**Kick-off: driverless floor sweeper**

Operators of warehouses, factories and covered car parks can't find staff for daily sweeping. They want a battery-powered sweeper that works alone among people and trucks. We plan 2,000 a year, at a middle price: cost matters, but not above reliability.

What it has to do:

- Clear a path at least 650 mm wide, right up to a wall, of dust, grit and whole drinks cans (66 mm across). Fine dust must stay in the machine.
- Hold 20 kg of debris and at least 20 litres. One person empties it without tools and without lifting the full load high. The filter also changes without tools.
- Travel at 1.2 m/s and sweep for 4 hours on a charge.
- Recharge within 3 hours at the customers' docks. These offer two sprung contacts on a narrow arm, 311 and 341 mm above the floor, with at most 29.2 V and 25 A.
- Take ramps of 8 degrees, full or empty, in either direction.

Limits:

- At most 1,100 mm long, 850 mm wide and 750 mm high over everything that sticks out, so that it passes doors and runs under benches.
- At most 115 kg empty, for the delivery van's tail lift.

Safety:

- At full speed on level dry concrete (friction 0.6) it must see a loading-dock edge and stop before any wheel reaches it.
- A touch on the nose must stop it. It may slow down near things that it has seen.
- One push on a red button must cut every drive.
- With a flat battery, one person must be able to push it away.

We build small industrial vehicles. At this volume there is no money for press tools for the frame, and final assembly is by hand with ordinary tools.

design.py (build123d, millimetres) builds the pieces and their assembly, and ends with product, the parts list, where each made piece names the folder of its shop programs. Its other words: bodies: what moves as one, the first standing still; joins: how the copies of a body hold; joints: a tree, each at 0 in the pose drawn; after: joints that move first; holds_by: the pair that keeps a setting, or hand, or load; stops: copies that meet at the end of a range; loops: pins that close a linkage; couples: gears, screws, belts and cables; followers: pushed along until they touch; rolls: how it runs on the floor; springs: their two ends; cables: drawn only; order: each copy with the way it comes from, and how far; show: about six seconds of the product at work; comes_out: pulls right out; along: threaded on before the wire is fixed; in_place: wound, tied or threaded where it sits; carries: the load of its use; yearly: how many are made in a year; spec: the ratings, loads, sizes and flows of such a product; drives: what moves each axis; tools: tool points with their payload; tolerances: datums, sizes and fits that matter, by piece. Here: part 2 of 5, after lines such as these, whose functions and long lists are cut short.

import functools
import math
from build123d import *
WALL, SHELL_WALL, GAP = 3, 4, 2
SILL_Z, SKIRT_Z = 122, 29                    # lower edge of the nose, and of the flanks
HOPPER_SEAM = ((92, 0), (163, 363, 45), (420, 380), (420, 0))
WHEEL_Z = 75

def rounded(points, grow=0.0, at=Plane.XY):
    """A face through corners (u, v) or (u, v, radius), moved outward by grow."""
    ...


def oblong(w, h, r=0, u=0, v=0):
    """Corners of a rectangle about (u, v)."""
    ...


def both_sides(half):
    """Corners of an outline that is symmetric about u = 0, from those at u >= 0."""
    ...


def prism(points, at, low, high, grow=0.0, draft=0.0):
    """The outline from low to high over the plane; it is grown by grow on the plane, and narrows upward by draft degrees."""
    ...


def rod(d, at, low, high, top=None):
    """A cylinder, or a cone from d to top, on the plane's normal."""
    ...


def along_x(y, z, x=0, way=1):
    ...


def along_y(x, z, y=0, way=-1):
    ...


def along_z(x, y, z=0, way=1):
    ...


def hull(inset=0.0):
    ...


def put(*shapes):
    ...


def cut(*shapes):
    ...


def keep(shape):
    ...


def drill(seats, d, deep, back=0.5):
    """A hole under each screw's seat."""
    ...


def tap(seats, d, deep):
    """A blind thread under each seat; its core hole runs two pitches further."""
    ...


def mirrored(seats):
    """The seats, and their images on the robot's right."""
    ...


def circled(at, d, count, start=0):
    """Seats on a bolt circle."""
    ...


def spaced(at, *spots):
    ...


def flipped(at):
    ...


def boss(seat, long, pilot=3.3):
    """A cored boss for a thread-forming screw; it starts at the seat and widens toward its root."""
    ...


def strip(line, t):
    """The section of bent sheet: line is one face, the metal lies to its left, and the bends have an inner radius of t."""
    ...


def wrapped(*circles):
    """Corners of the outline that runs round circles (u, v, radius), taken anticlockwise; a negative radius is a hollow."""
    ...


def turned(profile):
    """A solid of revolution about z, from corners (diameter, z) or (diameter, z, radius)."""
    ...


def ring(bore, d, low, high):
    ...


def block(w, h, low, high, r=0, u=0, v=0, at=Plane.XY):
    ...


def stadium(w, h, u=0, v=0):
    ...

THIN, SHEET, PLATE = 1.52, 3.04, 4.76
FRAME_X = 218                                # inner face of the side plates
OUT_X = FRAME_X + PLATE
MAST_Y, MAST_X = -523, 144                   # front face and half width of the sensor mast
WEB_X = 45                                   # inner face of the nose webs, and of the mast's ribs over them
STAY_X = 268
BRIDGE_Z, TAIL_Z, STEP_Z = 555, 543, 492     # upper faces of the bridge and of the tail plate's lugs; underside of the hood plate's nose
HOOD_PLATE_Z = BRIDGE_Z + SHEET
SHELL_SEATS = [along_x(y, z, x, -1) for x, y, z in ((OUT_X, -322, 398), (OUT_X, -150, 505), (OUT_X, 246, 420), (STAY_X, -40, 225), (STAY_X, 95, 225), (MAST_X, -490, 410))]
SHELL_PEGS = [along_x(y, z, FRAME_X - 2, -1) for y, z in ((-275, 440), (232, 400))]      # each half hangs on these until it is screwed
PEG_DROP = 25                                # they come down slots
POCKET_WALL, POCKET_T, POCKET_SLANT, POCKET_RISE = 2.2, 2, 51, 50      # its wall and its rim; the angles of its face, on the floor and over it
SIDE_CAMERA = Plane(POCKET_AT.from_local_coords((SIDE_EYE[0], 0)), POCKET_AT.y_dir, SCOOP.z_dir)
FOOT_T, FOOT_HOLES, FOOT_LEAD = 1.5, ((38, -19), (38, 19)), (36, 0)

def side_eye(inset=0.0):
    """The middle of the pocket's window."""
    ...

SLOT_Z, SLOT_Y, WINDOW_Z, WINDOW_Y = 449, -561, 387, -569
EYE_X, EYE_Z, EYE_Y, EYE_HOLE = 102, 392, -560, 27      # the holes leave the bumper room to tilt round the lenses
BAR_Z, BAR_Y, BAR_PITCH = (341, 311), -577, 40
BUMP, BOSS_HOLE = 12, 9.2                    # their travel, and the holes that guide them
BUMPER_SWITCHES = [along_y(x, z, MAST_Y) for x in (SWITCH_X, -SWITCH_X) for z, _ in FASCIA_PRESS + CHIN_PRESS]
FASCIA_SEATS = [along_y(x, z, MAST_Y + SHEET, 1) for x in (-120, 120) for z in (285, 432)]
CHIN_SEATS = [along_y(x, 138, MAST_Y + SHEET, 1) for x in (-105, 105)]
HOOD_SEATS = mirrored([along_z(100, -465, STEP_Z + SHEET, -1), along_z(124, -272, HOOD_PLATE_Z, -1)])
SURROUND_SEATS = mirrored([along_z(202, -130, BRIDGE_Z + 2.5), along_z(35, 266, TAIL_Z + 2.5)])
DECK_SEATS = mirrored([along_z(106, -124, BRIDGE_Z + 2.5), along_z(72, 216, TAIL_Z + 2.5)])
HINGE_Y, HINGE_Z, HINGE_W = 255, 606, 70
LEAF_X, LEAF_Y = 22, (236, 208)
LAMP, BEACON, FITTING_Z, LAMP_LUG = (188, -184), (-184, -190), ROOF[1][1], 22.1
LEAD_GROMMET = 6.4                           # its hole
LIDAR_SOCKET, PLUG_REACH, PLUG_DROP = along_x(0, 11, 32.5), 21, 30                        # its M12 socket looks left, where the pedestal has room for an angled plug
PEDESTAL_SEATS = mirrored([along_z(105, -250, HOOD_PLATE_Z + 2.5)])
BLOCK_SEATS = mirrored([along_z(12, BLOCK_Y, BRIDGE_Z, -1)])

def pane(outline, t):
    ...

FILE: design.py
def make_side_camera():
    """It leans on its foot, just behind the pocket's face."""
    eye = Plane(SIDE_CAMERA.location.inverse() * side_eye(POCKET_WALL + 0.3).location)
    with BuildPart() as camera:
        add(block(30, 50, 0, FOOT_T, 5, 29))
        put(prism(stadium(54, 15), eye, -10, 0), block(8, 36, 1, 8, 0, 22))
        drill(spaced(Plane.XY.offset(FOOT_T), *FOOT_HOLES), 4.6, 2)
    return camera.part


def make_hinge_block():
    """The fixed part of the lid's friction hinge, about its axis."""
    with BuildPart() as fixed:
        add(rod(10, along_x(0, 0), -HINGE_W / 2, HINGE_W / 2))
        put(block(HINGE_W, 19, -8, 5, 3, 0, 9.5))
        cut(block(30, 14.5, -10, 6), rod(8.8, along_z(22, 13, 1), 0, 5), rod(8.8, along_z(-22, 13, 1), 0, 5))
        put(rod(4, along_x(0, 0), -16, 16))
        drill(mirrored([along_z(22, 13, 1)]), 4.6, 10)
    return fixed.part


def make_hinge_leaf():
    with BuildPart() as leaf:
        add(rod(10, along_x(0, 0), -14.9, 14.9))
        put(block(29.8, 18, -7, -3, 0, 0, -9), block(56, 42, -8, -6, 2, 0, -33))
        cut(block(29.8, 16, -6, 0, 0, 0, -14.5), rod(4.05, along_x(0, 0), -16, 16))
        drill(mirrored([along_z(LEAF_X, y - HINGE_Y, -5) for y in LEAF_Y]), 3.3, 4)
    return leaf.part


# ---------------------------------------------------------------- frame
FLOOR_Z, ROOF_Z = 237, 376                   # undersides of the battery floor and of the hopper bay's roof
FLOOR_TOP, ROOF_TOP = FLOOR_Z + SHEET, ROOF_Z + SHEET
FLOOR_FLANGE = 36                            # the mast is screwed to it
SHROUD_Y, BULKHEAD_Y, TAIL_Y = -249, -76, 285                      # front faces
INLET_Z, MOUTH_Z, MOUTH_X = 130, (250, 341), 174                   # the shroud ends 29 off the bristles, which give the rest of a 66 mm can; 27 litres of the hopper lie below its mouth
SHROUD = ((SHROUD_Y, INLET_Z), (SHROUD_Y, 148), (-142, 285), (BULKHEAD_Y - 2.05, MOUTH_Z[1] + 5))      # it leads what the roller throws up to the mouth
FLOOR_END = SHROUD_Y + (FLOOR_Z - SHROUD[1][1]) * (SHROUD[2][0] - SHROUD_Y) / (SHROUD[2][1] - SHROUD[1][1])
CHAMBER_X = 184                              # inner face of the roller chamber's walls; the casters swivel outside them
HATCH = oblong(2 * CHAMBER_X - 2, 114, 6, 0, 123)      # with the hopper out, the roller's halves pass here
HATCH_SEATS = mirrored([along_y(150, z, BULKHEAD_Y + SHEET + THIN, 1) for z in (57, 189)])
CASTER_X, CASTER_Y, CASTER_H = 250, -246, 85      # a caster stands behind each side brush, in the notch of the door
CASTERS = [along_z(CASTER_X * s, CASTER_Y, CASTER_H) for s in (1, -1)]
ROLLER, ROLLER_R, CORE_R, ROLLER_PIVOT, MOTOR = (-158, 75), 75, 20, (-285, 122), (-226, 294)
ROLLER_DIP, ROLLER_LIFT = -9, 8              # it follows 19 mm of wear, and rises 18 mm off the floor
BRUSH_PIVOT, LINK_L, LINK_RISE, LINK_GAP, BRUSH_DROP = (-335, 140), 90, 27, 40, 37      # a parallelogram lowers the side brushes by 56 mm
GUIDE_PIVOT = (BRUSH_PIVOT[0], BRUSH_PIVOT[1] + LINK_GAP)
LINK_PINS = [(y - LINK_L * math.cos(math.radians(LINK_RISE)), z + LINK_L * math.sin(math.radians(LINK_RISE))) for y, z in (BRUSH_PIVOT, GUIDE_PIVOT)]
RAM, RAM_STROKE, BRUSH_RAM_WAY = 150, 50, 47.5      # between an actuator's eyes, drawn in; each lift takes the whole stroke; how steeply the brushes' one points down
ROLLER_STUD, BRUSH_STUD, STUD_PIN = (-117, ROLLER_PIVOT[1]), (-370, 264), 7.95
# The studs of the roller and of the side brushes each rest in the foot of a stirrup: the actuator sets how deep they sweep and lifts them, but leaves them free to ride up
# through its whole stroke. Only the carriage's weight, 60 N, bears on what lies under a side brush.
STIRRUP_WINDOW, STIRRUP_HEAD, STIRRUP_BUSH = (11.3, RAM_STROKE + 11), 16, (11, 8)      # the brushes' stud runs in a bush of this diameter and length
STIRRUP_FOOT = STIRRUP_WINDOW[1] + STIRRUP_HEAD      # below the actuator's eye
ROLLER_EYE, BRUSH_REACH = (ROLLER_STUD[0] - 1, ROLLER_STUD[1] - STUD_PIN / 2 + STIRRUP_FOOT), RAM + STIRRUP_FOOT - STIRRUP_BUSH[0] / 2
ROLLER_UP, ROLLER_DOWN = (round((ROLLER_PIVOT[0] - ROLLER_STUD[0]) * math.sin(math.radians(angle)), 1) for angle in (ROLLER_LIFT, ROLLER_DIP))      # of the actuator, from where it is drawn
RAM_BASES = [(ROLLER_EYE[0], ROLLER_EYE[1] + RAM - ROLLER_UP),
             (BRUSH_STUD[0] + BRUSH_REACH * math.cos(math.radians(BRUSH_RAM_WAY)), BRUSH_STUD[1] + BRUSH_REACH * math.sin(math.radians(BRUSH_RAM_WAY)))]
RIM_Z, RAIL, RAIL_SLOPE = ROOF_Z - 6.4, (19.05, 3.175), 6      # top of the hopper; leg and wall of its rails, which lift it to its seal only at the end of the way
SLIDE = Plane((0, BULKHEAD_Y + SHEET, 361), (1, 0, 0), Vector(0, 0, 1).rotate(Axis.X, -RAIL_SLOPE))      # the rails' upper face
CARRY_BAR = (110, 310)                       # over the load's middle; the hopper's switch senses the steel screw at its end
FILTER_Y, FILTER = 100, (220, 150, 50)
TAIL_BRIDGE_Z = 445
BATTERY_Y, BATTERY = -310, (168, 260, 210)
WHEELS = [along_x(0, WHEEL_Z, OUT_X * s, s) for s in (1, -1)]
BALLAST, BALLAST_AT = (60, 290, 30), (190, 205)      # flat steel behind each wheel, and its middle (y, z): without it the empty robot slides on 8 degrees, nose downhill
BOSS_CIRCLE = 54
BOSS_SEATS = [seat for at in WHEELS for seat in circled(flipped(at.offset(-PLATE)), BOSS_CIRCLE, 4, 45)]
SKIRT_T, SKIRT_PITCH = 3, 80
# Coarse litter flap: the front lip hangs on a bar that slides on two rods. When the cameras see a can or bottle, a servo lifts it, the robot rolls over the litter, and it falls shut by its weight.
FLAP_Y, FLAP_Z, FLAP_REACH, FLAP_LIFT = SHROUD_Y - 1, 148.5, 42, 62      # back of the bar, underside and width of its flange, travel
LIP_T, LIP_Z, LIP_GAP = 4, 133, 8            # the lip's thickness, its row of screws, and its edge over the floor
FLAP_ROD_L, FLAP_BUSH, FLAP_NOTCH = 90, 12, FLAP_Y - 13
FLAP_RODS = mirrored([along_z(135, FLAP_Y - 27, FLOOR_Z - FLAP_ROD_L, -1)])
SERVO_ARM, SERVO_SWING, SERVO_PIN = 55, 67, 4
SERVO_AT = along_x(-328, FLAP_Z - SERVO_PIN / 2 + SERVO_ARM * math.sin(math.radians(SERVO_SWING / 2)))
SERVO_HOLES = ((6, 0), (-24, 0))
SERVO_SEATS = spaced(SERVO_AT.offset(WEB_X + PLATE), *SERVO_HOLES)
LIP_SEATS = [along_y(SKIRT_PITCH * k, LIP_Z, FLAP_Y - LIP_T - 2 * SHEET) for k in range(-2, 3)]
REAR_SKIRT_SEATS = [along_y(SKIRT_PITCH * k, 41, BULKHEAD_Y - SKIRT_T - SHEET) for k in range(-2, 3)]
SIDE_SKIRT_X, SIDE_SKIRT_Z, SIDE_STRIP_W, SIDE_SKIRT_HOLES = CHAMBER_X + SHEET, 39, 12, (-62, 62)
SIDE_SKIRT_SEATS = mirrored([along_x(ROLLER[0] + y, SIDE_SKIRT_Z, SIDE_SKIRT_X + SKIRT_T + SHEET) for y in SIDE_SKIRT_HOLES])
# A limp flap under the mast closes the gap between the side brushes, so that they throw no grit up at the sensors. Dirt passes below it; a can folds its three fingers back.
BRUSH_FLAP = both_sides(((26, 23, 2), (26, 31, 8), (118, 92, 6), (118, 114, 3)))      # x, z
BRUSH_FLAP_T, BRUSH_FLAP_Z, BRUSH_FLAP_SLITS, SLIT_TOP = 2, 106, (-10, 10), 84       # thickness; its row of screws and its slits
BRUSH_FLAP_SEATS = [along_y(x, BRUSH_FLAP_Z, MAST_Y - BRUSH_FLAP_T - SHEET) for x in (-SKIRT_PITCH, 0, SKIRT_PITCH)]
MAST_SEATS = mirrored([along_y(x, FLOOR_Z + 24, MAST_Y + 2 * SHEET, 1) for x in (102, 117)])
STRAP_Y, STRAP_W = BATTERY_Y, 116
STRAP_SEATS = mirrored([along_z(108, STRAP_Y + y, FLOOR_TOP + SHEET) for y in (-38, 38)])
PLENUM_SEATS = mirrored([along_z(95, FILTER_Y + y, ROOF_TOP + WALL) for y in (-88, 88)])
HOLDER_SEATS = [along_z(0, FILTER_Y + y, ROOF_Z - PLATE, -1) for y in (-88, 88)]
HOOD_PLATE_SEATS = mirrored([along_z(x, -198, HOOD_PLATE_Z) for x in (118,)])
FLANGE = 2                                   # mounting flanges of the bought boxes
BOXES = {"wheel driver": (along_z(176, 150, ROOF_TOP), 72, 150, 31), "contactor": (along_z(176, 0, ROOF_TOP), 64, 56, 58),
         "roller driver": (along_z(-176, 160, ROOF_TOP), 72, 118, 33), "brush driver": (along_z(-176, 10, ROOF_TOP), 72, 110, 30),
         "converter": (Plane((-75, 232, ROOF_TOP), (0, 1, 0), (0, 0, 1)), 56, 74, 28), "computer": (Plane((0, -54, ROOF_TOP), (0, 1, 0), (0, 0, 1)), 110, 160, 52),
         "charge relay": (Plane((0, -476, FLOOR_TOP), (0, 1, 0), (0, 0, 1)), 32, 56, 30), "dock fuse": (along_z(76, -476, FLOOR_TOP), 18, 34, 16),
         "latch body": (Plane((0, 306.2, ROOF_TOP), (0, 1, 0), (0, 0, 1)), 18, 18, 42)}      # place, width, length, height
BOX_SEATS = {name: spaced(at.offset(FLANGE), (0, -long / 2 - 7), (0, long / 2 + 7)) for name, (at, wide, long, high) in BOXES.items()}
BARRELS = {"hopper sensor": [(along_x(*CARRY_BAR, -FRAME_X), PLATE, 13)],      # M12 x 1 sensors: the face of their sheet, its thickness, how far they stand out
           "wheel drop sensor": [(along_z(x, 140, 107, -1), SHEET, 10) for x in (262, -262)],      # 140 behind each tread; backing at 0.5 m/s, 130 kg stop in 86 mm
           "rear sensor": [(along_y(x, 425, TAIL_Y + PLATE, 1), PLATE, 10) for x in (115, -115)]}
BARREL_L, BARREL_HOLE = 32, 12.4
RELEASE_AT = along_y(62, 425, TAIL_Y + PLATE, 1)      # the knob that frees both brakes
AXLE_THREAD, AXLE_FLAT = 18, 7.25            # M18 x 1.5; the flats that take the motor's torque in the side plate
CLINCH = {4: (5.4, 7.9, 2), 5: (6.4, 8.7, 2)}        # self-clinching nuts: shank, body, height
BOX_HOSTS = {"Floor": ("charge relay", "dock fuse")}
BOX_HOSTS["Hopper bay"] = tuple(name for name in BOXES if name not in BOX_HOSTS["Floor"])
NUTS = [(sheet, d, flipped(seat.offset(-stack))) for sheet, d, seats, stack in (      # the sheet, the thread, its screws' seats and what each passes through
    *((sheet, 4, BOX_SEATS[name], FLANGE + SHEET) for sheet, names in BOX_HOSTS.items() for name in names),
    ("Hopper bay", 4, REAR_SKIRT_SEATS, SKIRT_T + 2 * SHEET), ("Hood plate", 4, PEDESTAL_SEATS, 2.5 + SHEET),
    ("Floor", 5, STRAP_SEATS, 2 * SHEET), ("Mast", 5, MAST_SEATS, 2 * SHEET), ("Hopper bay", 5, PLENUM_SEATS, WALL + SHEET), ("Bridge", 5, HOOD_PLATE_SEATS, 2 * SHEET),
    ("Bridge", 5, SURROUND_SEATS[::2] + DECK_SEATS[::2], 2.5 + SHEET),
    ("Hopper bay", 5, HATCH_SEATS, THIN + SHEET), ("Hopper bay", 5, HOLDER_SEATS, PLATE + SHEET)) for seat in seats]
MAGNET_D, MAGNET_H = 32, 7
HOOD_MAGNET = along_z(0, MAST_Y + 26, STEP_Z - MAGNET_H)             # holds the hood's nose down on the mast


def nut_holes(sheet):
    for host, d, seat in NUTS:
        if host == sheet:
            drill([seat], CLINCH[d][0], PLATE + 1)


def swung(point, pivot, angle):
    v = Vector(point[0] - pivot[0], point[1] - pivot[1]).rotate(Axis.Z, angle)
    return pivot[0] + v.X, pivot[1] + v.Y


def make_side_plate():
    arch = CASTER_H + PLATE
    outline = ((-358, 122, 10), (-296, arch, 10), (-200, arch, 10), (-180, 108, 10), (BULKHEAD_Y - 8, 108, 20), (BULKHEAD_Y - 8, 30, 3),
               (120, 30), (223, 38, 10), (264, 370), (256, TAIL_BRIDGE_Z, 2), (228, TAIL_BRIDGE_Z, 6), (196, 392, 20), (-60, 392, 20), (-102, BRIDGE_Z, 3), (-222, BRIDGE_Z, 3),
               (-340, 412, 10), (-335, 300), (-354, 190))
    with BuildPart() as plate:
        add(prism(outline, along_x(0, 0), FRAME_X, OUT_X))
        cut(prism(wrapped((*swung(MOTOR, ROLLER_PIVOT, ROLLER_DIP), 44), (*swung(MOTOR, ROLLER_PIVOT, ROLLER_LIFT), 45)), along_x(0, 0), 200, 240))
        cut(prism(((-196, 420, 12), (-105, 420, 12), (-122, 480, 12), (-235, 480, 12)), along_x(0, 0), 200, 240))
        cut(prism(((-212, 140, 12), (-92, 140, 12), (-92, 228, 12), (-190, 228, 12)), along_x(0, 0), 200, 240))
        for (y, z), d in ((ROLLER_PIVOT, 23), (BRUSH_PIVOT, 23), (GUIDE_PIVOT, 8), (CARRY_BAR, BARREL_HOLE), *((base, 10.2) for base in RAM_BASES)):
            drill([along_x(y, z, OUT_X)], d, 6)
        cut(rod(AXLE_THREAD + 0.3, WHEELS[0], -6, 1) & block(2 * AXLE_FLAT + 0.2, 30, -6, 1, at=WHEELS[0]))
        drill(BOSS_SEATS[:4], 6.6, 6)
        drill(SHELL_SEATS[:3], 5.3, 1, 6)
        drill(SHELL_SEATS[3:5], 16, 0, 60)
        cut(*(prism(stadium(BOSS_HOLE, BOSS_HOLE + PEG_DROP, 0, PEG_DROP / 2), along_x(peg.origin.Y, peg.origin.Z), 200, 240) for peg in SHELL_PEGS))
    return plate.part


def make_floor():
    with BuildPart() as floor:
        add(prism(both_sides(((FRAME_X, FLOOR_END), (FRAME_X, -318), (126, -354, 20), (126, MAST_Y + 30))), Plane.XY, FLOOR_Z, FLOOR_TOP))
        add(prism(strip(((MAST_Y + SHEET, FLOOR_Z + FLOOR_FLANGE), (MAST_Y + SHEET, FLOOR_Z), (MAST_Y + 40, FLOOR_Z)), SHEET), along_x(0, 0), -126, 126))
        drill(MAST_SEATS, 5.5, 5)
        drill([along_z(*at.origin).offset(FLAP_ROD_L + SHEET) for at in FLAP_RODS], 8.4, 4)
        nut_holes("Floor")
    return floor.part


def make_battery_stop():
    return block(120, 16, FLOOR_TOP, FLOOR_TOP + PLATE, 2, 0, BATTERY_Y - BATTERY[1] / 2 - 9)


def make_ballast():
    """A sawn bar for the outside of a side plate; z = 0 is the plate's face."""
    wide, long, thick = BALLAST
    return block(wide, long, 0, thick)


def make_shroud():
    with BuildPart() as shroud:
        add(prism(strip(SHROUD[::-1], SHEET), along_x(0, 0), -FRAME_X, FRAME_X))
    return shroud.part


def make_chamber_wall():
    """It closes an end of the roller's chamber, under the shroud; the roller's shaft comes up its slot."""
    y, foot, back = ROLLER[0], 30, SHROUD_Y + SHEET
    roof = strip(SHROUD[::-1], SHEET)[len(SHROUD):]
    outline = ((back, foot, 3), (y - 21, foot, 3), (y - 21, 62), (y - 7, 106, 8), (y + 18, 106, 8), (y + 18, 85), (y + 12, 60), (y + 12, foot, 3), (BULKHEAD_Y, foot),
               (BULKHEAD_Y, roof[-1][1]), *roof[-2:0:-1])
    with BuildPart() as wall:
        add(prism(outline, along_x(0, 0), 0, SHEET))
        drill([along_x(y + hole, SIDE_SKIRT_Z, SHEET) for hole in SIDE_SKIRT_HOLES], 4, 4)
    return wall.part


def make_hopper_bay():
    latch = BOXES["latch body"][0]
    with BuildPart() as bay:
        add(prism(strip(((latch.origin.Y + 12, ROOF_TOP), (BULKHEAD_Y, ROOF_TOP), (BULKHEAD_Y, 32)), SHEET), along_x(0, 0), -FRAME_X, FRAME_X))
        cut(*(prism(opening, along_y(0, 0, BULKHEAD_Y), -6, 1) for opening in (mouth(0), HATCH)))
        cut(block(FILTER[0] + 4, FILTER[1] + 4, ROOF_Z - 1, ROOF_TOP + 1, 8, 0, FILTER_Y), block(BOLT + 0.4, BOLT + 0.4, -5, 1, 0.5, at=latch))
        cut(*(prism(((s * 222, 270), (s * 222, 322), (s * 170, 322)), Plane.XY, ROOF_Z - 1, ROOF_TOP + 1) for s in (1, -1)))
        nut_holes("Hopper bay")
    return bay.part


def make_hatch_cover():
    low, high = (seat.origin.Z for seat in HATCH_SEATS[:2])
    with BuildPart() as cover:
        add(prism(oblong(2 * FRAME_X - 6, high - low + 16, 4, 0, (low + high) / 2), along_y(0, 0, BULKHEAD_Y + SHEET), -THIN, 0))
        drill(HATCH_SEATS, 5.5, 2)
    return cover.part


def make_bridge():
    with BuildPart() as bridge:
        add(block(2 * FRAME_X, 102, BRIDGE_Z - SHEET, BRIDGE_Z, 0, 0, -162))
        cut(*(block(36, 26, 540, 560, 8, x, y) for x, y in (LAMP, BEACON)))
        nut_holes("Bridge")
    return bridge.part


def make_nose_web():
    """It carries the flap's servo, and backs the foot of the mast against a knock; the flap rises in its slot."""
    foot, front, slot, roof = 160, MAST_Y + SHEET, (FLAP_NOTCH - 3, SHROUD_Y + 3), FLAP_Z + SHEET + FLAP_LIFT
    on_shroud = SHROUD[1][1] + (FLOOR_Z - SHROUD[1][1]) * (slot[1] - SHROUD_Y) / (FLOOR_END - SHROUD_Y)
    with BuildPart() as web:
        add(prism(((slot[0], foot, 3), (slot[0], roof, 2.5), (slot[1], roof, 6), (slot[1], on_shroud), (FLOOR_END, FLOOR_Z), (front + 9, FLOOR_Z), (front, FLOOR_Z - 9), (front, 128),
                   (front + 20, 128, 5), (front + 50, 185, 20), (-362, 185, 10), (-362, foot, 8)), along_x(0, 0), 0, PLATE))
        drill([seat.offset(-WEB_X) for seat in SERVO_SEATS], 4.5, 6)
    return web.part


def make_sensor_tab():
    """It holds a drop sensor behind a drive wheel; the origin is its hole."""
    reach = BARRELS["wheel drop sensor"][0][0].origin.X - OUT_X
    with BuildPart() as tab:
        add(prism(((-reach, -15), (14, -15, 10), (14, 15, 10), (-reach, 15)), Plane.XY, 0, SHEET))
        drill([Plane.XY], BARREL_HOLE, 1, 5)
    return tab.part


def make_caster_plate():
    """It lies under a side plate and butts on the chamber's wall; the origin is the caster's stem."""
    wall, side, half = SIDE_SKIRT_X - CASTER_X, OUT_X - CASTER_X, 21
    with BuildPart() as plate:
        add(prism(((wall, 0), (side - PLATE, -half - 10, 10), (half, -half, 16), (half, half, 16), (side, half, 6), (side - 10, 44, 6), (wall, 44)), Plane.XY, 0, PLATE))
        drill([Plane.XY], STEM_D + 0.5, 1, 6)
    return plate.part


RAIL_L, RAIL_MITRE = 326, 45


def make_rail():
    """Steel angle along z, with its heel on the axis; the mitre at its rear end leads the hopper in."""
    leg, wall = RAIL
    with BuildPart() as rail:
        with BuildSketch():
            Polygon((0, 0), (leg, 0), (leg, wall), (wall, wall), (wall, leg), (0, leg), align=None)
        extrude(amount=RAIL_L / 2, both=True)
        slope = math.tan(math.radians(RAIL_MITRE))
        split(bisect_by=Plane((0, 0, -RAIL_L / 2), z_dir=(-slope, -slope, 1)))
    return rail.part


def make_shell_stay():
    reach = STAY_X - OUT_X
    with BuildPart() as stay:
        add(prism(strip(((26, reach), (26, 0), (-26, 0), (-26, reach))[::-1], SHEET), along_y(0, 0), -12, 12))
        drill([Plane.XY.offset(4)], 5.3, 5)
    return stay.part


def stud_profile(reach):
    """A pin for an actuator's eye, whose middle lies reach from the plate; the groove takes DIN 6799 6."""
    a, b = reach - 5.1, reach + 5.1
    return ((0, -4), (9, -4), (10, -3.5), (10, 0), (15.875, 0), (15.875, a), (STUD_PIN, a), (STUD_PIN, b), (6, b), (6, b + 0.75), (STUD_PIN, b + 0.75), (STUD_PIN, b + 2.5), (STUD_PIN - 1, b + 3), (0, b + 3))


SHORT_STUD, LONG_STUD = 25, 32


def make_short_stud():
    return turned(stud_profile(SHORT_STUD))


def make_long_stud():
    return turned(stud_profile(LONG_STUD))


TAB_Z, TAB_L, TAB_TILT = 449, 22, 25          # two tabs of the mast aim the depth camera at the floor, which it sees from 0.55 m ahead
# A third aims the drop sensor between the chin and the brush flap, at the floor beyond where the tyres stop the empty robot from full speed
FOOT_TAB_Z, FOOT_TAB, FOOT_TILT = 230, (60, 115), 12
FOOT_SEAT, FOOT_WINDOW = 106, (112, FOOT_TAB_Z + 5)      # the sensor's place down that tab; lower and upper edge of the opening that the tab leaves
FOOT_WAY = Vector(0, 0, -1).rotate(Axis.X, FOOT_TILT)
TAB_WAY = Vector(0, 0, 1).rotate(Axis.X, TAB_TILT)
CAMERAS = {"depth camera": [Plane(Vector(0, MAST_Y, TAB_Z) + TAB_WAY * 15.5, (1, 0, 0), Vector(0, -1, 0).rotate(Axis.X, TAB_TILT))],
           "front camera": [along_y(0, WINDOW_Z, MAST_Y)], "fisheye camera": [along_y(x, EYE_Z, MAST_Y) for x in (EYE_X, -EYE_X)],
           "drop sensor": [Plane(Vector(0, MAST_Y, FOOT_TAB_Z) + FOOT_WAY * FOOT_SEAT, (1, 0, 0), Vector(0, -1, 0).rotate(Axis.X, FOOT_TILT))]}
CAMERA_HOLES = {"depth camera": ((-30, 0), (30, 0)), "front camera": ((-28, 0), (28, 0)), "fisheye camera": ((0, -12), (0, 12)), "drop sensor": ((-16, 0), (16, 0))}
CAMERA_SEATS = [flipped(seat) for name, places in CAMERAS.items() for at in places for seat in spaced(at.offset(-SHEET), *CAMERA_HOLES[name])]


def make_mast():
    front, foot, top = along_y(0, 0, MAST_Y), 126, HOOD_MAGNET.origin.Z
    outline = both_sides(((92, BRUSH_FLAP_Z - 9, 6), (92, foot, 4), (118, foot, 6), (118, 220), (MAST_X - 14, 240), (MAST_X - 14, 446), (90, 468), (90, top - 10)))
    tip, toe = Vector(0, MAST_Y, TAB_Z) + TAB_WAY * TAB_L, Vector(0, MAST_Y, FOOT_TAB_Z) + FOOT_WAY * FOOT_TAB[1]
    with BuildPart() as mast:
        add(prism(outline, front, -SHEET, 0))
        add(prism(strip(((MAST_Y + 43, top), (MAST_Y, top), (MAST_Y, top - 12)), SHEET), along_x(0, 0), -90, 90))
        add(prism(strip(((-MAST_X, MAST_Y + 42), (-MAST_X, MAST_Y), (MAST_X, MAST_Y), (MAST_X, MAST_Y + 42)), SHEET), Plane.XY, 392, 428))
        cut(block(70, 50, -5, 1, 8, 0, sum(BAR_Z) / 2, front), block(92, TAB_L + 7, -5, 1, 0, 0, TAB_Z + TAB_L / 2 - 1.5, front))
        cut(block(FOOT_TAB[0] + 8, FOOT_WINDOW[1] - FOOT_WINDOW[0], -5, 1, 0, 0, sum(FOOT_WINDOW) / 2, front))
        for x, _ in CAMERA_HOLES["depth camera"]:
            add(prism(strip(((tip.Y, tip.Z), (MAST_Y, TAB_Z), (MAST_Y, TAB_Z - 8)), SHEET), along_x(0, 0), x - 12, x + 12))
            cut(block(18, 50, top - 5, top + 1, 6, x, MAST_Y + 42))      # a driver reaches the camera's screw here
        add(prism(strip(((MAST_Y, FOOT_TAB_Z + 8), (MAST_Y, FOOT_TAB_Z), (toe.Y, toe.Z)), SHEET), along_x(0, 0), -FOOT_TAB[0] / 2, FOOT_TAB[0] / 2))
        drill(CAMERAS["front camera"] + CAMERAS["fisheye camera"] + CAMERAS["drop sensor"], 12, 5)
        drill([*CAMERA_SEATS, HOOD_MAGNET], 4.5, 4)
        drill(FASCIA_SEATS + CHIN_SEATS, BOSS_HOLE, 4)
        drill(BUMPER_SWITCHES, BARREL_HOLE, 4)
        drill(BRUSH_FLAP_SEATS, 4, 9)
        drill(mirrored(SHELL_SEATS[5:]), 5.3, 1, 5)
        nut_holes("Mast")
    return mast.part


def make_mast_rib():
    """It stands on the floor, over a nose web, and backs the mast up to the bumper's top posts; the pair yields at 4.5 kN there."""
    back, flange = MAST_Y + SHEET, MAST_Y + 2 * SHEET
    step, top = FLOOR_Z + FLOOR_FLANGE + 1, TAB_Z - 11
    return prism(((flange + 4, FLOOR_TOP), (back + 58, FLOOR_TOP), (back + 43, FLOOR_TOP + 43), (back + 18, top, 6), (back, top), (back, step), (flange, step), (flange, FLOOR_TOP + 4)), along_x(0, 0), 0, PLATE)


HANDLE_X, HANDLE_Z, HANDLE_D, HANDLE_R, HANDLE_Y, HANDLE_TAP = 120, 478, 15.875, 40, 362, 15
HANDLE_SEATS = mirrored([along_y(HANDLE_X, HANDLE_Z, TAIL_Y)])
SWITCH_AT = along_y(0, 470, TAIL_Y + PLATE, 1)


def make_tail_plate():
    back = TAIL_Y + PLATE
    with BuildPart() as tail:
        add(prism(strip(((back, ROOF_TOP), (back, TAIL_Z), (204, TAIL_Z)), PLATE), along_x(0, 0), -150, 150))
        cut(*(prism(((s * 151, 488), (s * 88, 520), (s * 88, 560), (s * 151, 560)), along_y(0, 0), -300, -190) for s in (1, -1)))
        cut(block(112, 100, 530, 550, 8, 0, 202))
        for x in (-62, 62):                  # air outlet
            cut(*(prism(stadium(66, 7, x, TAIL_BRIDGE_Z - 2.5 + 13 * k), along_y(0, 0, TAIL_Y), -6, 1) for k in (1, 2, 3, 4)))
        drill([SWITCH_AT], 22.3, 6)
        drill([RELEASE_AT, *(at for at, *_ in BARRELS["rear sensor"])], BARREL_HOLE, 6)
        drill(HANDLE_SEATS, 9, 6)
        drill(SURROUND_SEATS[1::2] + DECK_SEATS[1::2], 5, 8)
    return tail.part


def make_tail_bridge():
    """Ties the tail plate to the side plates, against a pull or a lift at the handle."""
    return prism(both_sides(((FRAME_X, 241), (FRAME_X, 255), (150, TAIL_Y))), Plane.XY, TAIL_BRIDGE_Z - PLATE, TAIL_BRIDGE_Z)


def make_handle():
    y = TAIL_Y + PLATE
    with BuildPart() as handle:
        with BuildLine(Plane.XY.offset(HANDLE_Z)) as path:
            FilletPolyline((HANDLE_X, y), (HANDLE_X, HANDLE_Y), (-HANDLE_X, HANDLE_Y), (-HANDLE_X, y), radius=HANDLE_R)
        with BuildSketch(along_y(HANDLE_X, HANDLE_Z, y)):
            Circle(HANDLE_D / 2)
        sweep(path=path.line)
        tap([seat.offset(-PLATE) for seat in HANDLE_SEATS], 8, HANDLE_TAP)
    return handle.part


def make_hood_plate():
    with BuildPart() as plate:
        add(prism(strip(((-514, STEP_Z), (-440, STEP_Z), (-305, BRIDGE_Z), (-186, BRIDGE_Z)), SHEET), along_x(0, 0), -136, 136))
        cut(rod(18, along_z(LIDAR_SOCKET.origin.X + PLUG_REACH, -255), 540, 570), block(170, 80, -10, 10, 12, at=Plane((0, -372, 524), (1, 0, 0), (0, STEP_Z - BRIDGE_Z, 135))))
        drill(HOOD_SEATS, 4.6, 1, 5)
        drill(BLOCK_SEATS, 5.5, 5)
        drill(HOOD_PLATE_SEATS, 5.5, 5)
        nut_holes("Hood plate")
    return plate.part


PAD_T, BATTERY_PAD_T = 4, 12
STRAP_Z = FLOOR_TOP + BATTERY[2] + 9         # underside of the strap: its foam pad holds a pack of 210 +-2, and the spacers' studs end 6 over the lid
BOARD, BOARD_HOLES, SPACER = (150, 100), ((-62, -44), (62, -44), (62, 44), (-62, 44)), 12
BOARD_AT, LONG_SPACER, COVER_T = along_z(0, STRAP_Y, STRAP_Z + SHEET + SPACER), 35, 1.5

def make_battery_strap():
    """The left one of two that hold the battery down and carry the control board."""
    x = BATTERY[0] / 2 + 2
    with BuildPart() as strap:
        add(prism(strip(((44, STRAP_Z), (x, STRAP_Z), (x, FLOOR_TOP), (118, FLOOR_TOP)), SHEET), along_y(0, 0, STRAP_Y), -STRAP_W / 2, STRAP_W / 2))
        cut(block(70, 130, -100, 100, 12, 0, 345, along_x(STRAP_Y, 0)))
        drill(STRAP_SEATS, 5.5, 5)
        drill(spaced(BOARD_AT.offset(-SPACER), *BOARD_HOLES), 3, 5)
    return strap.part


def make_battery_pad():
    return pane(oblong(32, 72, 4), BATTERY_PAD_T)


def make_board_cover():
    """It keeps drips and falling dirt off the control board."""
    with BuildPart() as cover:
        add(block(BOARD[0] + 26, BOARD[1] + 26, 0, COVER_T, 8))
        drill(spaced(Plane.XY, *BOARD_HOLES), 3.4, 1, 3)
    return cover.part


SKIRT_L, SIDE_SKIRT_L = 2 * CHAMBER_X - 4, 160


def make_clamp_strip():
    with BuildPart() as bar:
        add(block(SKIRT_L, 16, 0, SHEET, 2))
        drill(spaced(Plane.XY, *((SKIRT_PITCH * k, 0) for k in range(-2, 3))), 4.5, 1, 5)
    return bar.part


def make_side_strip():
    with BuildPart() as bar:
        add(block(SIDE_SKIRT_L, SIDE_STRIP_W, 0, SHEET, 2))
        drill(spaced(Plane.XY, *((x, 0) for x in SIDE_SKIRT_HOLES)), 4.5, 1, 5)
    return bar.part


def make_brush_flap():
    """y is the height over the floor."""
    with BuildPart() as flap:
        with BuildSketch():
            add(rounded(BRUSH_FLAP))
            with Locations(*((seat.origin.X, BRUSH_FLAP_Z) for seat in BRUSH_FLAP_SEATS)):
                Circle(2.25, mode=Mode.SUBTRACT)
            with Locations(*((x, SLIT_TOP / 2) for x in BRUSH_FLAP_SLITS)):
                SlotOverall(SLIT_TOP, BRUSH_FLAP_T, rotation=90, mode=Mode.SUBTRACT)
        extrude(amount=BRUSH_FLAP_T, dir=(0, 0, 1))
    return flap.part


def make_flap_strip():
    with BuildPart() as bar:
        add(block(2 * SKIRT_PITCH + 24, 16, 0, SHEET, 2))
        drill(spaced(Plane.XY, *((seat.origin.X, 0) for seat in BRUSH_FLAP_SEATS)), 4.5, 1, 5)
    return bar.part


def skirt(long, drop, holes, slits=0, top=8, t=SKIRT_T):
    """A rubber flap that hangs from holes on y = 0."""
    with BuildPart() as flap:
        with BuildSketch():
            with Locations((0, (top - drop) / 2)):
                Rectangle(long, drop + top)
            with Locations(*((x, 0) for x in holes)):
                Circle(2.25, mode=Mode.SUBTRACT)
            if slits:
                with Locations((0, -drop)), GridLocations(long / (slits + 1), 0, slits, 1):
                    SlotOverall(104, t, rotation=90, mode=Mode.SUBTRACT)
        extrude(amount=t)
    return flap.part


def make_front_lip():
    return skirt(SKIRT_L, LIP_Z - LIP_GAP, [SKIRT_PITCH * k for k in range(-2, 3)], 5, t=LIP_T)


def make_flap_bar():
    top = FLAP_Z + SHEET
    with BuildPart() as bar:
        add(prism(strip(((FLAP_Y, LIP_Z - 8), (FLAP_Y, top), (FLAP_Y - FLAP_REACH, top)), SHEET), along_x(0, 0), -SKIRT_L / 2, SKIRT_L / 2))
        cut(*(block(9, 40, FLAP_Z - 1, top + 1, 2, x, FLAP_NOTCH - 20) for x in (-WEB_X - PLATE / 2, 0, WEB_X + PLATE / 2)))      # for the webs and the servo's arm
        drill(FLAP_RODS, FLAP_BUSH, 6)
        drill(LIP_SEATS, 4, 12)
    return bar.part


def make_flap_bush():
    return flanged_bush(10.08, FLAP_BUSH, 18, 20)


def make_servo_case():
    """z runs along its shaft, from the robot's middle to the left nose web."""
    with BuildPart() as case:
        add(block(54, 28, 7, WEB_X, 3, -14))
        cut(rod(8.05, Plane.XY, 6, 25))
        drill(spaced(Plane.XY.offset(WEB_X), *SERVO_HOLES), 4, 8)
    return case.part


def make_servo_arm():
    with BuildPart() as arm:
        add(prism(wrapped((0, 0, 9), (SERVO_ARM, 0, 5)), Plane.XY, -2.5, 2.5))
        put(rod(8, Plane.XY, 0, 24.95))
        drill([along_z(SERVO_ARM, 0, 2.5)], SERVO_PIN - 0.02, 6)
    return arm.part


def make_servo_pin():
    with BuildPart() as pin:
        add(ring(SERVO_PIN - 1.6, SERVO_PIN, -10, 10))
        cut(block(SERVO_PIN, 0.4, -11, 11, 0, SERVO_PIN / 2))
    return pin.part


def make_rear_skirt():
    return skirt(SKIRT_L, 38, [SKIRT_PITCH * k for k in range(-2, 3)])


def make_side_skirt():
    return skirt(SIDE_SKIRT_L, 33, SIDE_SKIRT_HOLES, top=SIDE_STRIP_W / 2)


# ---------------------------------------------------------------- hopper and air
TUB = both_sides(((198, -65, 8), (198, 292, 50)))
TUB_Z, TUB_DRAFT, RUNNER_X = 38, 0.6, 207
TUB_RIBS, TUB_RIB_T, TUB_RIB_H = (-130, -65, 0, 65, 130), 2.2, 25      # they run fore and aft over its floor, so that dirt slides off between them
NOSE_GAP = 2.6                               # the latch places the hopper; its rim may be this much too long, by moulding and warmth, before it meets the bulkhead
TUB_FLOOR = ((-100, TUB_Z), (205, TUB_Z, 300), (310, TUB_Z + 14), (310, 400), (-100, 400))      # its tail clears the foot of a 9 degree ramp
TUB_SEATS = mirrored([along_y(130, z, TUB[1][1] - WALL - (RIM_Z - z) * math.tan(math.radians(TUB_DRAFT))) for z in (90, 310)])
HOPPER_WHEEL_R, HOPPER_LIFT = 25, 28         # its four wheels meet the floor once it has run down its rails by this much; its own floor then clears by 10
BOLT, BOLT_TRAVEL = 8, 8                     # the latch's square bolt drops behind the hopper's rim
PLENUM_Z = 480


def tub_side(y, z):
    """The outside of the hopper's left wall."""
    lean = math.tan(math.radians(TUB_DRAFT))
    return Plane((TUB[0][0] - (RIM_Z - z) * lean, y, z), (0, 1, 0), (1, 0, -lean))


HOPPER_PINS = mirrored([tub_side(y, HOPPER_LIFT + HOPPER_WHEEL_R) for y in (40, 190)])      # the load's middle lies between them
CARRY_SEATS = mirrored([along_x(*CARRY_BAR, tub_side(*CARRY_BAR).origin.X + 0.06)])
CARRY_L, CARRY_D, CARRY_TAP = round(2 * (tub_side(*CARRY_BAR).origin.X - WALL) - 0.15, 1), 15.875, 13


@functools.cache
def tub_body(inset=0.0):
    body = prism(TUB, along_z(0, 0, RIM_Z), TUB_Z - 5 - RIM_Z, bool(inset), -inset, -TUB_DRAFT) & prism(TUB_FLOOR, along_x(0, 0), -220, 220, -inset)
    edges = [edge for face in body.faces() if face.normal_at().Z < -0.9 for edge in face.edges()]
    return body.fillet(6 - inset, [edge for edge in edges if edges.count(edge) == 1])


def mouth(grow):
    return oblong(2 * (MOUTH_X + grow), MOUTH_Z[1] - MOUTH_Z[0] + 2 * grow, 8 + grow, 0, sum(MOUTH_Z) / 2)


def tub_mouth():
    return prism(mouth(2), along_y(0, 0, TUB[0][1]), -7, 60, 0, -1)


def runner(side):
    """A rib under the rim, whose edge slopes like the rail; its nose is turned up."""
    rib = prism(oblong(WALL, 307, 0, RUNNER_X * side, SLIDE.origin.Y + NOSE_GAP + 154), along_z(0, 0, RIM_Z - WALL), -45, 1, 0, -TUB_DRAFT)
    return rib & prism(((-5, 6), (20, 0), (330, 0), (330, 60), (-5, 60)), Plane(SLIDE.origin, SLIDE.y_dir, (1, 0, 0)), -220, 220)


def hopper_moulding():
    nose, floor = SLIDE.origin.Y + NOSE_GAP, along_z(0, 0, TUB_Z + WALL)
    with BuildPart() as tub:
        add(tub_body())
        put(prism(both_sides(((RUNNER_X + 2, nose), (FRAME_X - 2, nose + 40, 20), (FRAME_X - 2, TUB[1][1] + 10, 62))), Plane.XY, RIM_Z - WALL, RIM_Z), runner(1), runner(-1))
        cut(tub_body(WALL), tub_mouth())
        put(*(prism(oblong(TUB_RIB_T, 700, 0, x), floor, -1, TUB_RIB_H, 0, TUB_DRAFT) & tub_body(WALL / 2) for x in TUB_RIBS))
    return tub.part


def make_hopper():
    with BuildPart() as tub:
        add(hopper_moulding())
        drill(TUB_SEATS, 5.3, 5)
        drill(HOPPER_PINS, 8.2, 5)
        drill(CARRY_SEATS, 6.4, 5)
    return tub.part


def make_carry_bar():
    with BuildPart() as bar:
        add(rod(CARRY_D, Plane.XY, -CARRY_L / 2, CARRY_L / 2))
        tap([along_z(0, 0, way * CARRY_L / 2, way) for way in (1, -1)], 6, CARRY_TAP)
    return bar.part


def make_hopper_wheel():
    return turned(((10.15, 0.2), (20, 0.2), (21, 3), (42, 3), (43, 0.5), (2 * HOPPER_WHEEL_R, 0.5, 2), (2 * HOPPER_WHEEL_R, 11.5, 2), (43, 11.5), (42, 9), (21, 9), (20, 11.8), (10.15, 11.8)))


COVER_FOOT = ((98.5, SKIRT_Z + 2), (200, SKIRT_Z + 8, 300), (420, SKIRT_Z + 36))      # round the tail, the cover's lower edge rises with the hopper's floor


@functools.cache
def hopper_face():
    """What the hopper's cover takes of the hull."""
    return prism((COVER_FOOT[0], *HOPPER_SEAM[1:3], *COVER_FOOT[:0:-1]), along_x(0, 0), -340, 340, -GAP * 0.9)


GRIP, GRIP_Y = stadium(130, 36, 0, 300), 324      # hand hold of the hopper, and the inner end of its collar


def grip_hole(grow=0.0):
    return prism(GRIP, along_y(0, 0, GRIP_Y), -40, 0, grow, 1)


def make_hopper_cover():
    with BuildPart() as cover:
        add(hull())
        cut(hull(WALL))
        keep(hopper_face())
        put(*(boss(seat.offset(-WALL), 50, 3.8) & hull(WALL / 2) for seat in TUB_SEATS), grip_hole(2.5) & hull(WALL / 2))
        cut(grip_hole())
    return cover.part


def make_latch_body():
    with BuildPart() as body:
        add(box("latch body"))
        cut(block(BOLT + 0.1, BOLT + 0.1, -1, 50))
    return body.part


def make_latch_bolt():
    """Its spring lies in the body; the hopper's rim lifts it by the bevel."""
    tip, high = RIM_Z - 6 - ROOF_TOP, BOXES["latch body"][3]
    with BuildPart() as bolt:
        add(prism(((-BOLT / 2, tip), (1 - BOLT / 2, tip), (BOLT / 2, tip + BOLT), (BOLT / 2, high + 1), (-BOLT / 2, high + 1)), Plane.XZ, -BOLT / 2, BOLT / 2))
        put(turned(((0, high), (14, high), (14, high + 9, 2), (25, high + 11, 1), (25, high + 17, 3), (0, high + 17))))
    return bolt.part


def make_catch_magnet():
    with BuildPart() as magnet:
        add(rod(MAGNET_D, Plane.XY, 0, MAGNET_H))
        drill([flipped(Plane.XY)], 4, MAGNET_H + 1)
    return magnet.part


SEAL_T, MOUTH_SEAL_T, SEAL_W = 9, 12, 10     # soft open-cell foam, squeezed by 25 to 38 %
SQUEEZED = 0.7 * PAD_T
FILTER_Z = ROOF_Z + SQUEEZED                 # the filter goes in from the hopper's bay, and floats between seals under the shaker's frame
SHAKER_Z = FILTER_Z + FILTER[2] + SQUEEZED + SHEET


def seal(outline, t):
    with BuildPart() as frame:
        extrude(rounded(outline), t, dir=(0, 0, 1))
        extrude(rounded(outline, -SEAL_W), t, dir=(0, 0, 1), mode=Mode.SUBTRACT)
    return frame.part


def make_rim_seal():
    return seal(both_sides(((TUB[0][0] + 7, TUB[0][1] - 4, 12), (TUB[1][0] + 7, TUB[1][1] + 7, TUB[1][2] + 7))), SEAL_T)


def make_mouth_seal():
    return seal(mouth(2 + SEAL_W), MOUTH_SEAL_T)


def make_filter_seal():
    return seal(oblong(*FILTER[:2], 12), PAD_T)


SHAKER_Y = 35                                # behind the filter's middle
SHAKER_AT = along_z(0, FILTER_Y + SHAKER_Y, SHAKER_Z)
SHAKER_SEATS = spaced(SHAKER_AT.offset(FLANGE), (0, -21), (0, 21))


def make_filter():
    w, long, high = FILTER
    with BuildPart() as panel:
        add(block(w, long, 0, high, 6))
        cut(block(w - 20, long - 20, -1, high + 1))
        folds = [(-w / 2 + 9 + (w - 18) * k / 24, 3 if k % 2 else high - 9) for k in range(25)]
        put(prism((*folds, *((x, z + 3) for x, z in folds[::-1])), along_y(0, 0), -long / 2 + 9, long / 2 - 9))
    return panel.part


def make_filter_holder():
    w, long, _ = FILTER
    under_roof = along_z(0, FILTER_Y, ROOF_Z)
    with BuildPart() as holder:
        add(prism(both_sides(((10, -98, 6), (26, -82, 6), (122, -82, 12), (122, 82, 12), (26, 82, 6), (10, 98, 6))), under_roof, -PLATE, 0))
        cut(block(w - 2 * SEAL_W - 4, long - 2 * SEAL_W - 4, -6, 1, 6, at=under_roof))
        drill(HOLDER_SEATS, 5.5, 6)
    return holder.part


def make_shaker_frame():
    """It stays in the plenum when the filter is changed."""
    w, long, _ = FILTER
    top = along_z(0, FILTER_Y, SHAKER_Z)
    with BuildPart() as frame:
        add(block(w - 3, long - 3, -SHEET, 0, 11, at=top))
        cut(*(block(w / 2 - 23, long - 22, -5, 1, 4, s * (w / 4 + 0.5), 0, top) for s in (1, -1)))
        drill(SHAKER_SEATS, 4, 6)
    return frame.part


def make_shaker_motor():
    with BuildPart() as motor:
        add(block(22, 52, 0, FLANGE, 3))
        put(rod(26, along_x(0, 16), -22, 16), block(20, 14, 1, 8))
        cut(rod(3.05, along_x(0, 16), 4, 17))
        drill(spaced(Plane.XY.offset(FLANGE), (0, -21), (0, 21)), 4.5, 3)
    return motor.part


def make_shaker_weight():
    with BuildPart() as weight:
        add(rod(3, along_x(0, 16), 4.05, 26))
        put(rod(24, along_x(0, 22), 17, 26))
    return weight.part


BLOWER_AT = along_z(0, FILTER_Y, PLENUM_Z)
BLOWER_SEATS = spaced(BLOWER_AT.offset(WALL), (66, -60), (-66, -60), (-66, 60))
SHAKER_LEAD = (86, FILTER_Y)


@functools.cache
def plenum_body(inset=0.0):
    w, long, high = FILTER
    at, step = along_z(0, FILTER_Y, ROOF_TOP), SHAKER_Z + SQUEEZED - ROOF_TOP + WALL - inset
    return prism(oblong(w + 2.6, long + 2.6, 6), at, -bool(inset), step, WALL - inset, 1).fuse(prism(oblong(w - 18, long - 18, 8), at, high - 2, PLENUM_Z - ROOF_TOP - inset, WALL - inset + 1, 1))


def make_plenum():
    with BuildPart() as hood:
        add(plenum_body())
        put(block(FILTER[0] + 20, FILTER[1] + 44, ROOF_TOP, ROOF_TOP + WALL, 14, 0, FILTER_Y))
        cut(plenum_body(WALL))
        put(*(boss(flipped(seat).offset(15), 11) for seat in BLOWER_SEATS))
        drill(BLOWER_SEATS, 3.3, 16)
        drill([BLOWER_AT], 64, 5)
        drill([along_z(*SHAKER_LEAD, PLENUM_Z)], LEAD_GROMMET, 5)
        drill(PLENUM_SEATS, 5.5, 5)
        drill(HOLDER_SEATS, 9.6, 12)
    return hood.part


def make_blower_housing():
    with BuildPart() as scroll:
        add(rod(148, along_z(4, 0), 0, 48))
        put(block(52, 96, 0, 48, 0, 51, 48), rod(72, Plane.XY, 48, 80), *(prism(wrapped((x, y, 7), (x * 0.6, y * 0.6, 12)), Plane.XY, 0, WALL) for x, y in ((66, -60), (-66, -60), (-66, 60))))
        cut(rod(143, along_z(4, 0), 2.5, 45.5), block(47, 100, 2.5, 45.5, 0, 51, 50), rod(62, Plane.XY, -1, 3), rod(8.05, Plane.XY, 45, 74))
        put(*(block(2, 4, 1, 47, 0, x, 94) for x in (37, 46, 55, 64)))      # outlet grille
        drill(spaced(Plane.XY.offset(WALL), (66, -60), (-66, -60), (-66, 60)), 4.6, 4)
    return scroll.part


def make_blower_impeller():
    with BuildPart() as impeller:
        add(turned(((0, 28), (16, 28), (26, 41), (122, 41), (122, 43), (8, 43), (8, 73.95), (0, 73.95))))
        with BuildSketch(Plane.XY.offset(6)):
            with PolarLocations(45, 9):
                Rectangle(36, 1.6, rotation=42)
        extrude(amount=36)
        put(ring(64, 122, 4.5, 6.5))
    return impeller.part


# ---------------------------------------------------------------- drive wheels: z runs outward from the side plate
BOSS_L, RIM_END, BRAKE_L = 19, 80, 15
AXLE_BOSS = ((20, 0), (100.6, 0), (101.6, 0.5), (101.6, BOSS_L - 0.5), (100.6, BOSS_L), (21, BOSS_L), (20, BOSS_L - 0.5))
AXLE = ((10, -15), (AXLE_THREAD - 2, -15), (AXLE_THREAD, -14), (AXLE_THREAD, 0), (19.2, 0), (19.96, 0.5), (19.96, 36), (20.01, 37), (20.01, 51), (25, 51), (25, 54), (20.01, 54), (20.01, 85.5), (19, 86),
        (15.01, 86), (15.01, 94.5), (14, 95), (0, 95), (0, 83), (10, 80))
STATOR_FLAT = (9, 56, 86)                    # distance from the axis, from, to
AXLE_SLOTS, SLOT_W = ((4, 21), (63, 80)), 7  # where the leads leave the bore, for the boss and for the stator
HUB_FLATS, HUB_END = 36, 35.5                # the hexagon on which the brake's disc floats
REBATE_Z = RIM_END - 2
DRUM = {"hub": ((39, 26), (40.6, 26.8), (40.6, HUB_END), (42, 36)), "barrel": ((115, 36), (116, 36.5), (116, 71), (132, 71)),
        "mouth": ((132, RIM_END), (128, RIM_END), (128, REBATE_Z), (109, REBATE_Z), (108, REBATE_Z - 0.5), (108, 46), (105, 46)), "web": ((104, 40, 1.5), (51, 40, 1.5), (50, 51)),
        "bearing": ((43, 51), (41.98, 50.5), (41.98, 39), (30, 39)), "seal": ((30, 26.5), (30.6, 26))}
COVER = {"dome": ((0, 102), (86, 102, 3), (131, 85, 2)), "pilot": ((132, RIM_END), (127.94, RIM_END), (127.94, REBATE_Z + 0.5), (127, REBATE_Z)),
         "inside": ((121, REBATE_Z), (120, 84, 2), (84, 98, 2), (42, 98, 1.5)), "bearing": ((41, 86), (33, 86), (31.98, 86.5), (31.98, 95), (26, 95)), "floor": ((25, 98, 1), (0, 98))}
COVER_MIDDLE = ((0, 60), (124, 60), (124, 85), (85, 100), (0, 100))      # halfway through its wall
TYRE = ((116.06, 36), (2 * WHEEL_Z, 36, 6), (2 * WHEEL_Z, 79, 6), (133, 79), (133, 71), (116.06, 71))
COVER_SEATS = circled(Plane.XY.offset(RIM_END + 3), 120.4, 5, 85)
BRAKE_SEATS = circled(Plane.XY.offset(BOSS_L + BRAKE_L - 4.5), 90, 3, 90)
BOSS_HOLES = circled(Plane.XY.offset(BOSS_L), BOSS_CIRCLE, 4, 45)
LEAD_HOLE, LEAD_D = along_x(0, 9.5, AXLE_BOSS[2][0] / 2), 10      # the wheel's lead leaves the boss toward the tail
RELEASE_LEVER = (66, 0, 26)                  # where a Bowden cable pulls the brake off; the lever is drawn at rest


def make_axle_boss():
    with BuildPart() as seat:
        add(turned(AXLE_BOSS))
        drill(BOSS_HOLES, 6, BOSS_L + 1)
        drill(BRAKE_SEATS, 4, 31)
        drill([LEAD_HOLE], LEAD_D, LEAD_HOLE.origin.X - 5)
    return seat.part


def make_axle():
    x, low, high = STATOR_FLAT
    with BuildPart() as axle:
        add(turned(AXLE))
        cut(block(10, 30, low, high, 0, x + 5), *(block(10, 30, AXLE[0][1] - 1, 0, 0, s * (AXLE_FLAT + 5)) for s in (1, -1)))
        cut(*(prism(stadium(SLOT_W, high - low, 0, (low + high) / 2), along_x(0, 0), 0, 11) for low, high in AXLE_SLOTS))
    return axle.part


def make_lead_sleeve():
    """It lines a slot of the axle, so that the cores can't chafe; z = 0 is the slot's middle."""
    slot = stadium(SLOT_W, AXLE_SLOTS[0][1] - AXLE_SLOTS[0][0])
    with BuildPart() as sleeve:
        add(prism(slot, along_x(0, 0), 3.6, 9))
        cut(prism(slot, along_x(0, 0), 3, 10, -0.35))
    return sleeve.part


def hexagon(flats):
    r = flats / math.sqrt(3)
    return tuple((r * math.cos(math.radians(60 * k)), r * math.sin(math.radians(60 * k))) for k in range(6))


def make_drum():
    with BuildPart() as drum:
        add(turned(sum(DRUM.values(), ())))
        cut(rod(50, Plane.XY, 25, HUB_END).cut(prism(hexagon(HUB_FLATS), Plane.XY, 24, 37)))
        drill(COVER_SEATS, 4, 12)
    return drum.part


def cover_casting(profile, low):
    """The cover with its screw pockets, whose bosses reach down to low."""
    with BuildPart() as cover:
        add(turned(profile))
        put(*(rod(11.4, seat, low - seat.origin.Z, 10, 13) & turned(COVER_MIDDLE) for seat in COVER_SEATS))
        cut(*(rod(7.4, seat, 0, 12, 8.6) for seat in COVER_SEATS))
    return cover.part


def make_wheel_cover():
    with BuildPart() as cover:
        add(cover_casting(sum(COVER.values(), ()), REBATE_Z))
        drill(COVER_SEATS, 4.5, 6)
    return cover.part


def make_tyre():
    return turned(TYRE)


def make_wheel_stator():
    with BuildPart() as stator:
        add(turned(((20, 56), (25.4, 56), (25.4, 54), (56, 54), (56, 47), (97, 47), (97, 73), (56, 73), (56, 68), (20, 68))))
        with BuildSketch(Plane.XY.offset(43.5)):         # coils
            with PolarLocations(38.5, 18):
                RectangleRounded(15, 10, 3)
        extrude(amount=33)
        put(block(3, 12, 56, 68, 0, STATOR_FLAT[0] + 1.5), ring(20, 25.4, 54, 56))
    return stator.part


def make_wheel_magnets():
    with BuildPart() as rotor:
        add(ring(103, 107.94, 46, 74))
        with BuildSketch(Plane.XY.offset(47)):
            with PolarLocations(50.3, 20):
                Rectangle(2.6, 13)
        extrude(amount=26)
    return rotor.part


def make_brake_body():
    with BuildPart() as brake:
        add(turned(((47, BOSS_L), (100, BOSS_L), (100, BOSS_L + BRAKE_L), (47, BOSS_L + BRAKE_L), (47, 32), (81, 32), (81, 28), (47, 28))))
        x, _, z = RELEASE_LEVER
        put(block(x - 42, 10, z - 5, z + 5, 2, x / 2 + 27), block(16, 12, z - 4, z + 4, 1, 54, 10.5))      # the lever, and the switch that opens when it is pulled
        drill(BRAKE_SEATS, 4.5, 12)
        cut(*(rod(7.6, seat, 0, 6) for seat in BRAKE_SEATS))
    return brake.part


def make_brake_disc():
    with BuildPart() as disc:
        add(turned(((0, 26.5), (46.6, 26.5), (46.6, 28.1), (80, 28.1), (80, 31.9), (46.6, 31.9), (46.6, 35), (0, 35))))
        cut(prism(hexagon(HUB_FLATS + 0.1), Plane.XY, 26, 36))
    return disc.part


def make_release_knob():
    return turned(((0, 26), (26, 26, 2), (28, 17, 1), (9, 15), (9, 4), (18, 4), (18, 0), (12, 0), (12, -14), (11, -14), (11, -34), (0, -34)))


def make_encoder_head():
    with BuildPart() as head:
        add(ring(20.05, 44, 79, 82))
        put(block(2.5, 10, 79, 82, 0, STATOR_FLAT[0] + 1.28))
    return head.part


def make_encoder_ring():
    return ring(33, 41, 83, 86)


def make_lip_seal():
    return turned(((30, 26), (30, 31), (28, 31), (28, 27.2), (22.4, 27.2), (22.4, 31), (20, 30), (21, 26)))


# ---------------------------------------------------------------- casters: z = 0 is the foot of the stem
# The wheels are low enough to swing all round under the raised side brushes; these are raised for backing and for a turn on the spot.
CASTER_R, CASTER_W, TRAIL = 25, 24, 18
STEM_D, STEM_L, RACE_D = 10, 15, 42


def make_caster_base():
    with BuildPart() as base:
        add(turned(((0, STEM_L), (STEM_D - 1.2, STEM_L), (STEM_D, STEM_L - 0.6), (STEM_D, -5), (RACE_D, -5), (RACE_D, -9), (12, -9), (12, -15.1), (20, -15.1), (20, -18), (0, -18))))
        put(prism(hexagon(24), Plane.XY, -5, 0))
    return base.part


def make_caster_fork():
    low, inside = CASTER_R - CASTER_H, CASTER_W / 2 + 1
    with BuildPart() as fork:
        add(ring(12.1, RACE_D, -15, -9.05))
        for x in (-inside - 2.5, inside):
            put(prism(((-12, -14), (9, -14), (TRAIL + 10, low - 8, 7), (TRAIL - 7, low - 8, 6)), along_x(0, 0), x, x + 2.5))
        put(rod(8, along_x(TRAIL, low), -inside - 3.5, inside + 3.5))
    return fork.part


def make_caster_wheel():
    half = ((8.05, CASTER_W / 2 + 0.9), (20, CASTER_W / 2 + 0.9), (22, 8), (32, 8), (34, CASTER_W / 2), (2 * CASTER_R, CASTER_W / 2, 5))
    return turned((*((d, -z, *r) for d, z, *r in half), *half[::-1]))


# ---------------------------------------------------------------- roller
ARM_X, ARM_OUT = 225, 225 + PLATE
BEARING_X, BEARING_END, PULLEY_END = ARM_OUT + 3, ARM_OUT + 14, ARM_OUT + 36
ROLLER_HALF, SQUARE = CHAMBER_X - 4, 19.05
BELT_PITCH, BELT_W, SMALL_TEETH, LARGE_TEETH = 5, 9, 15, 40         # HTD 600-5M-9
BELT_X = PULLEY_END - 1.5 - BELT_W
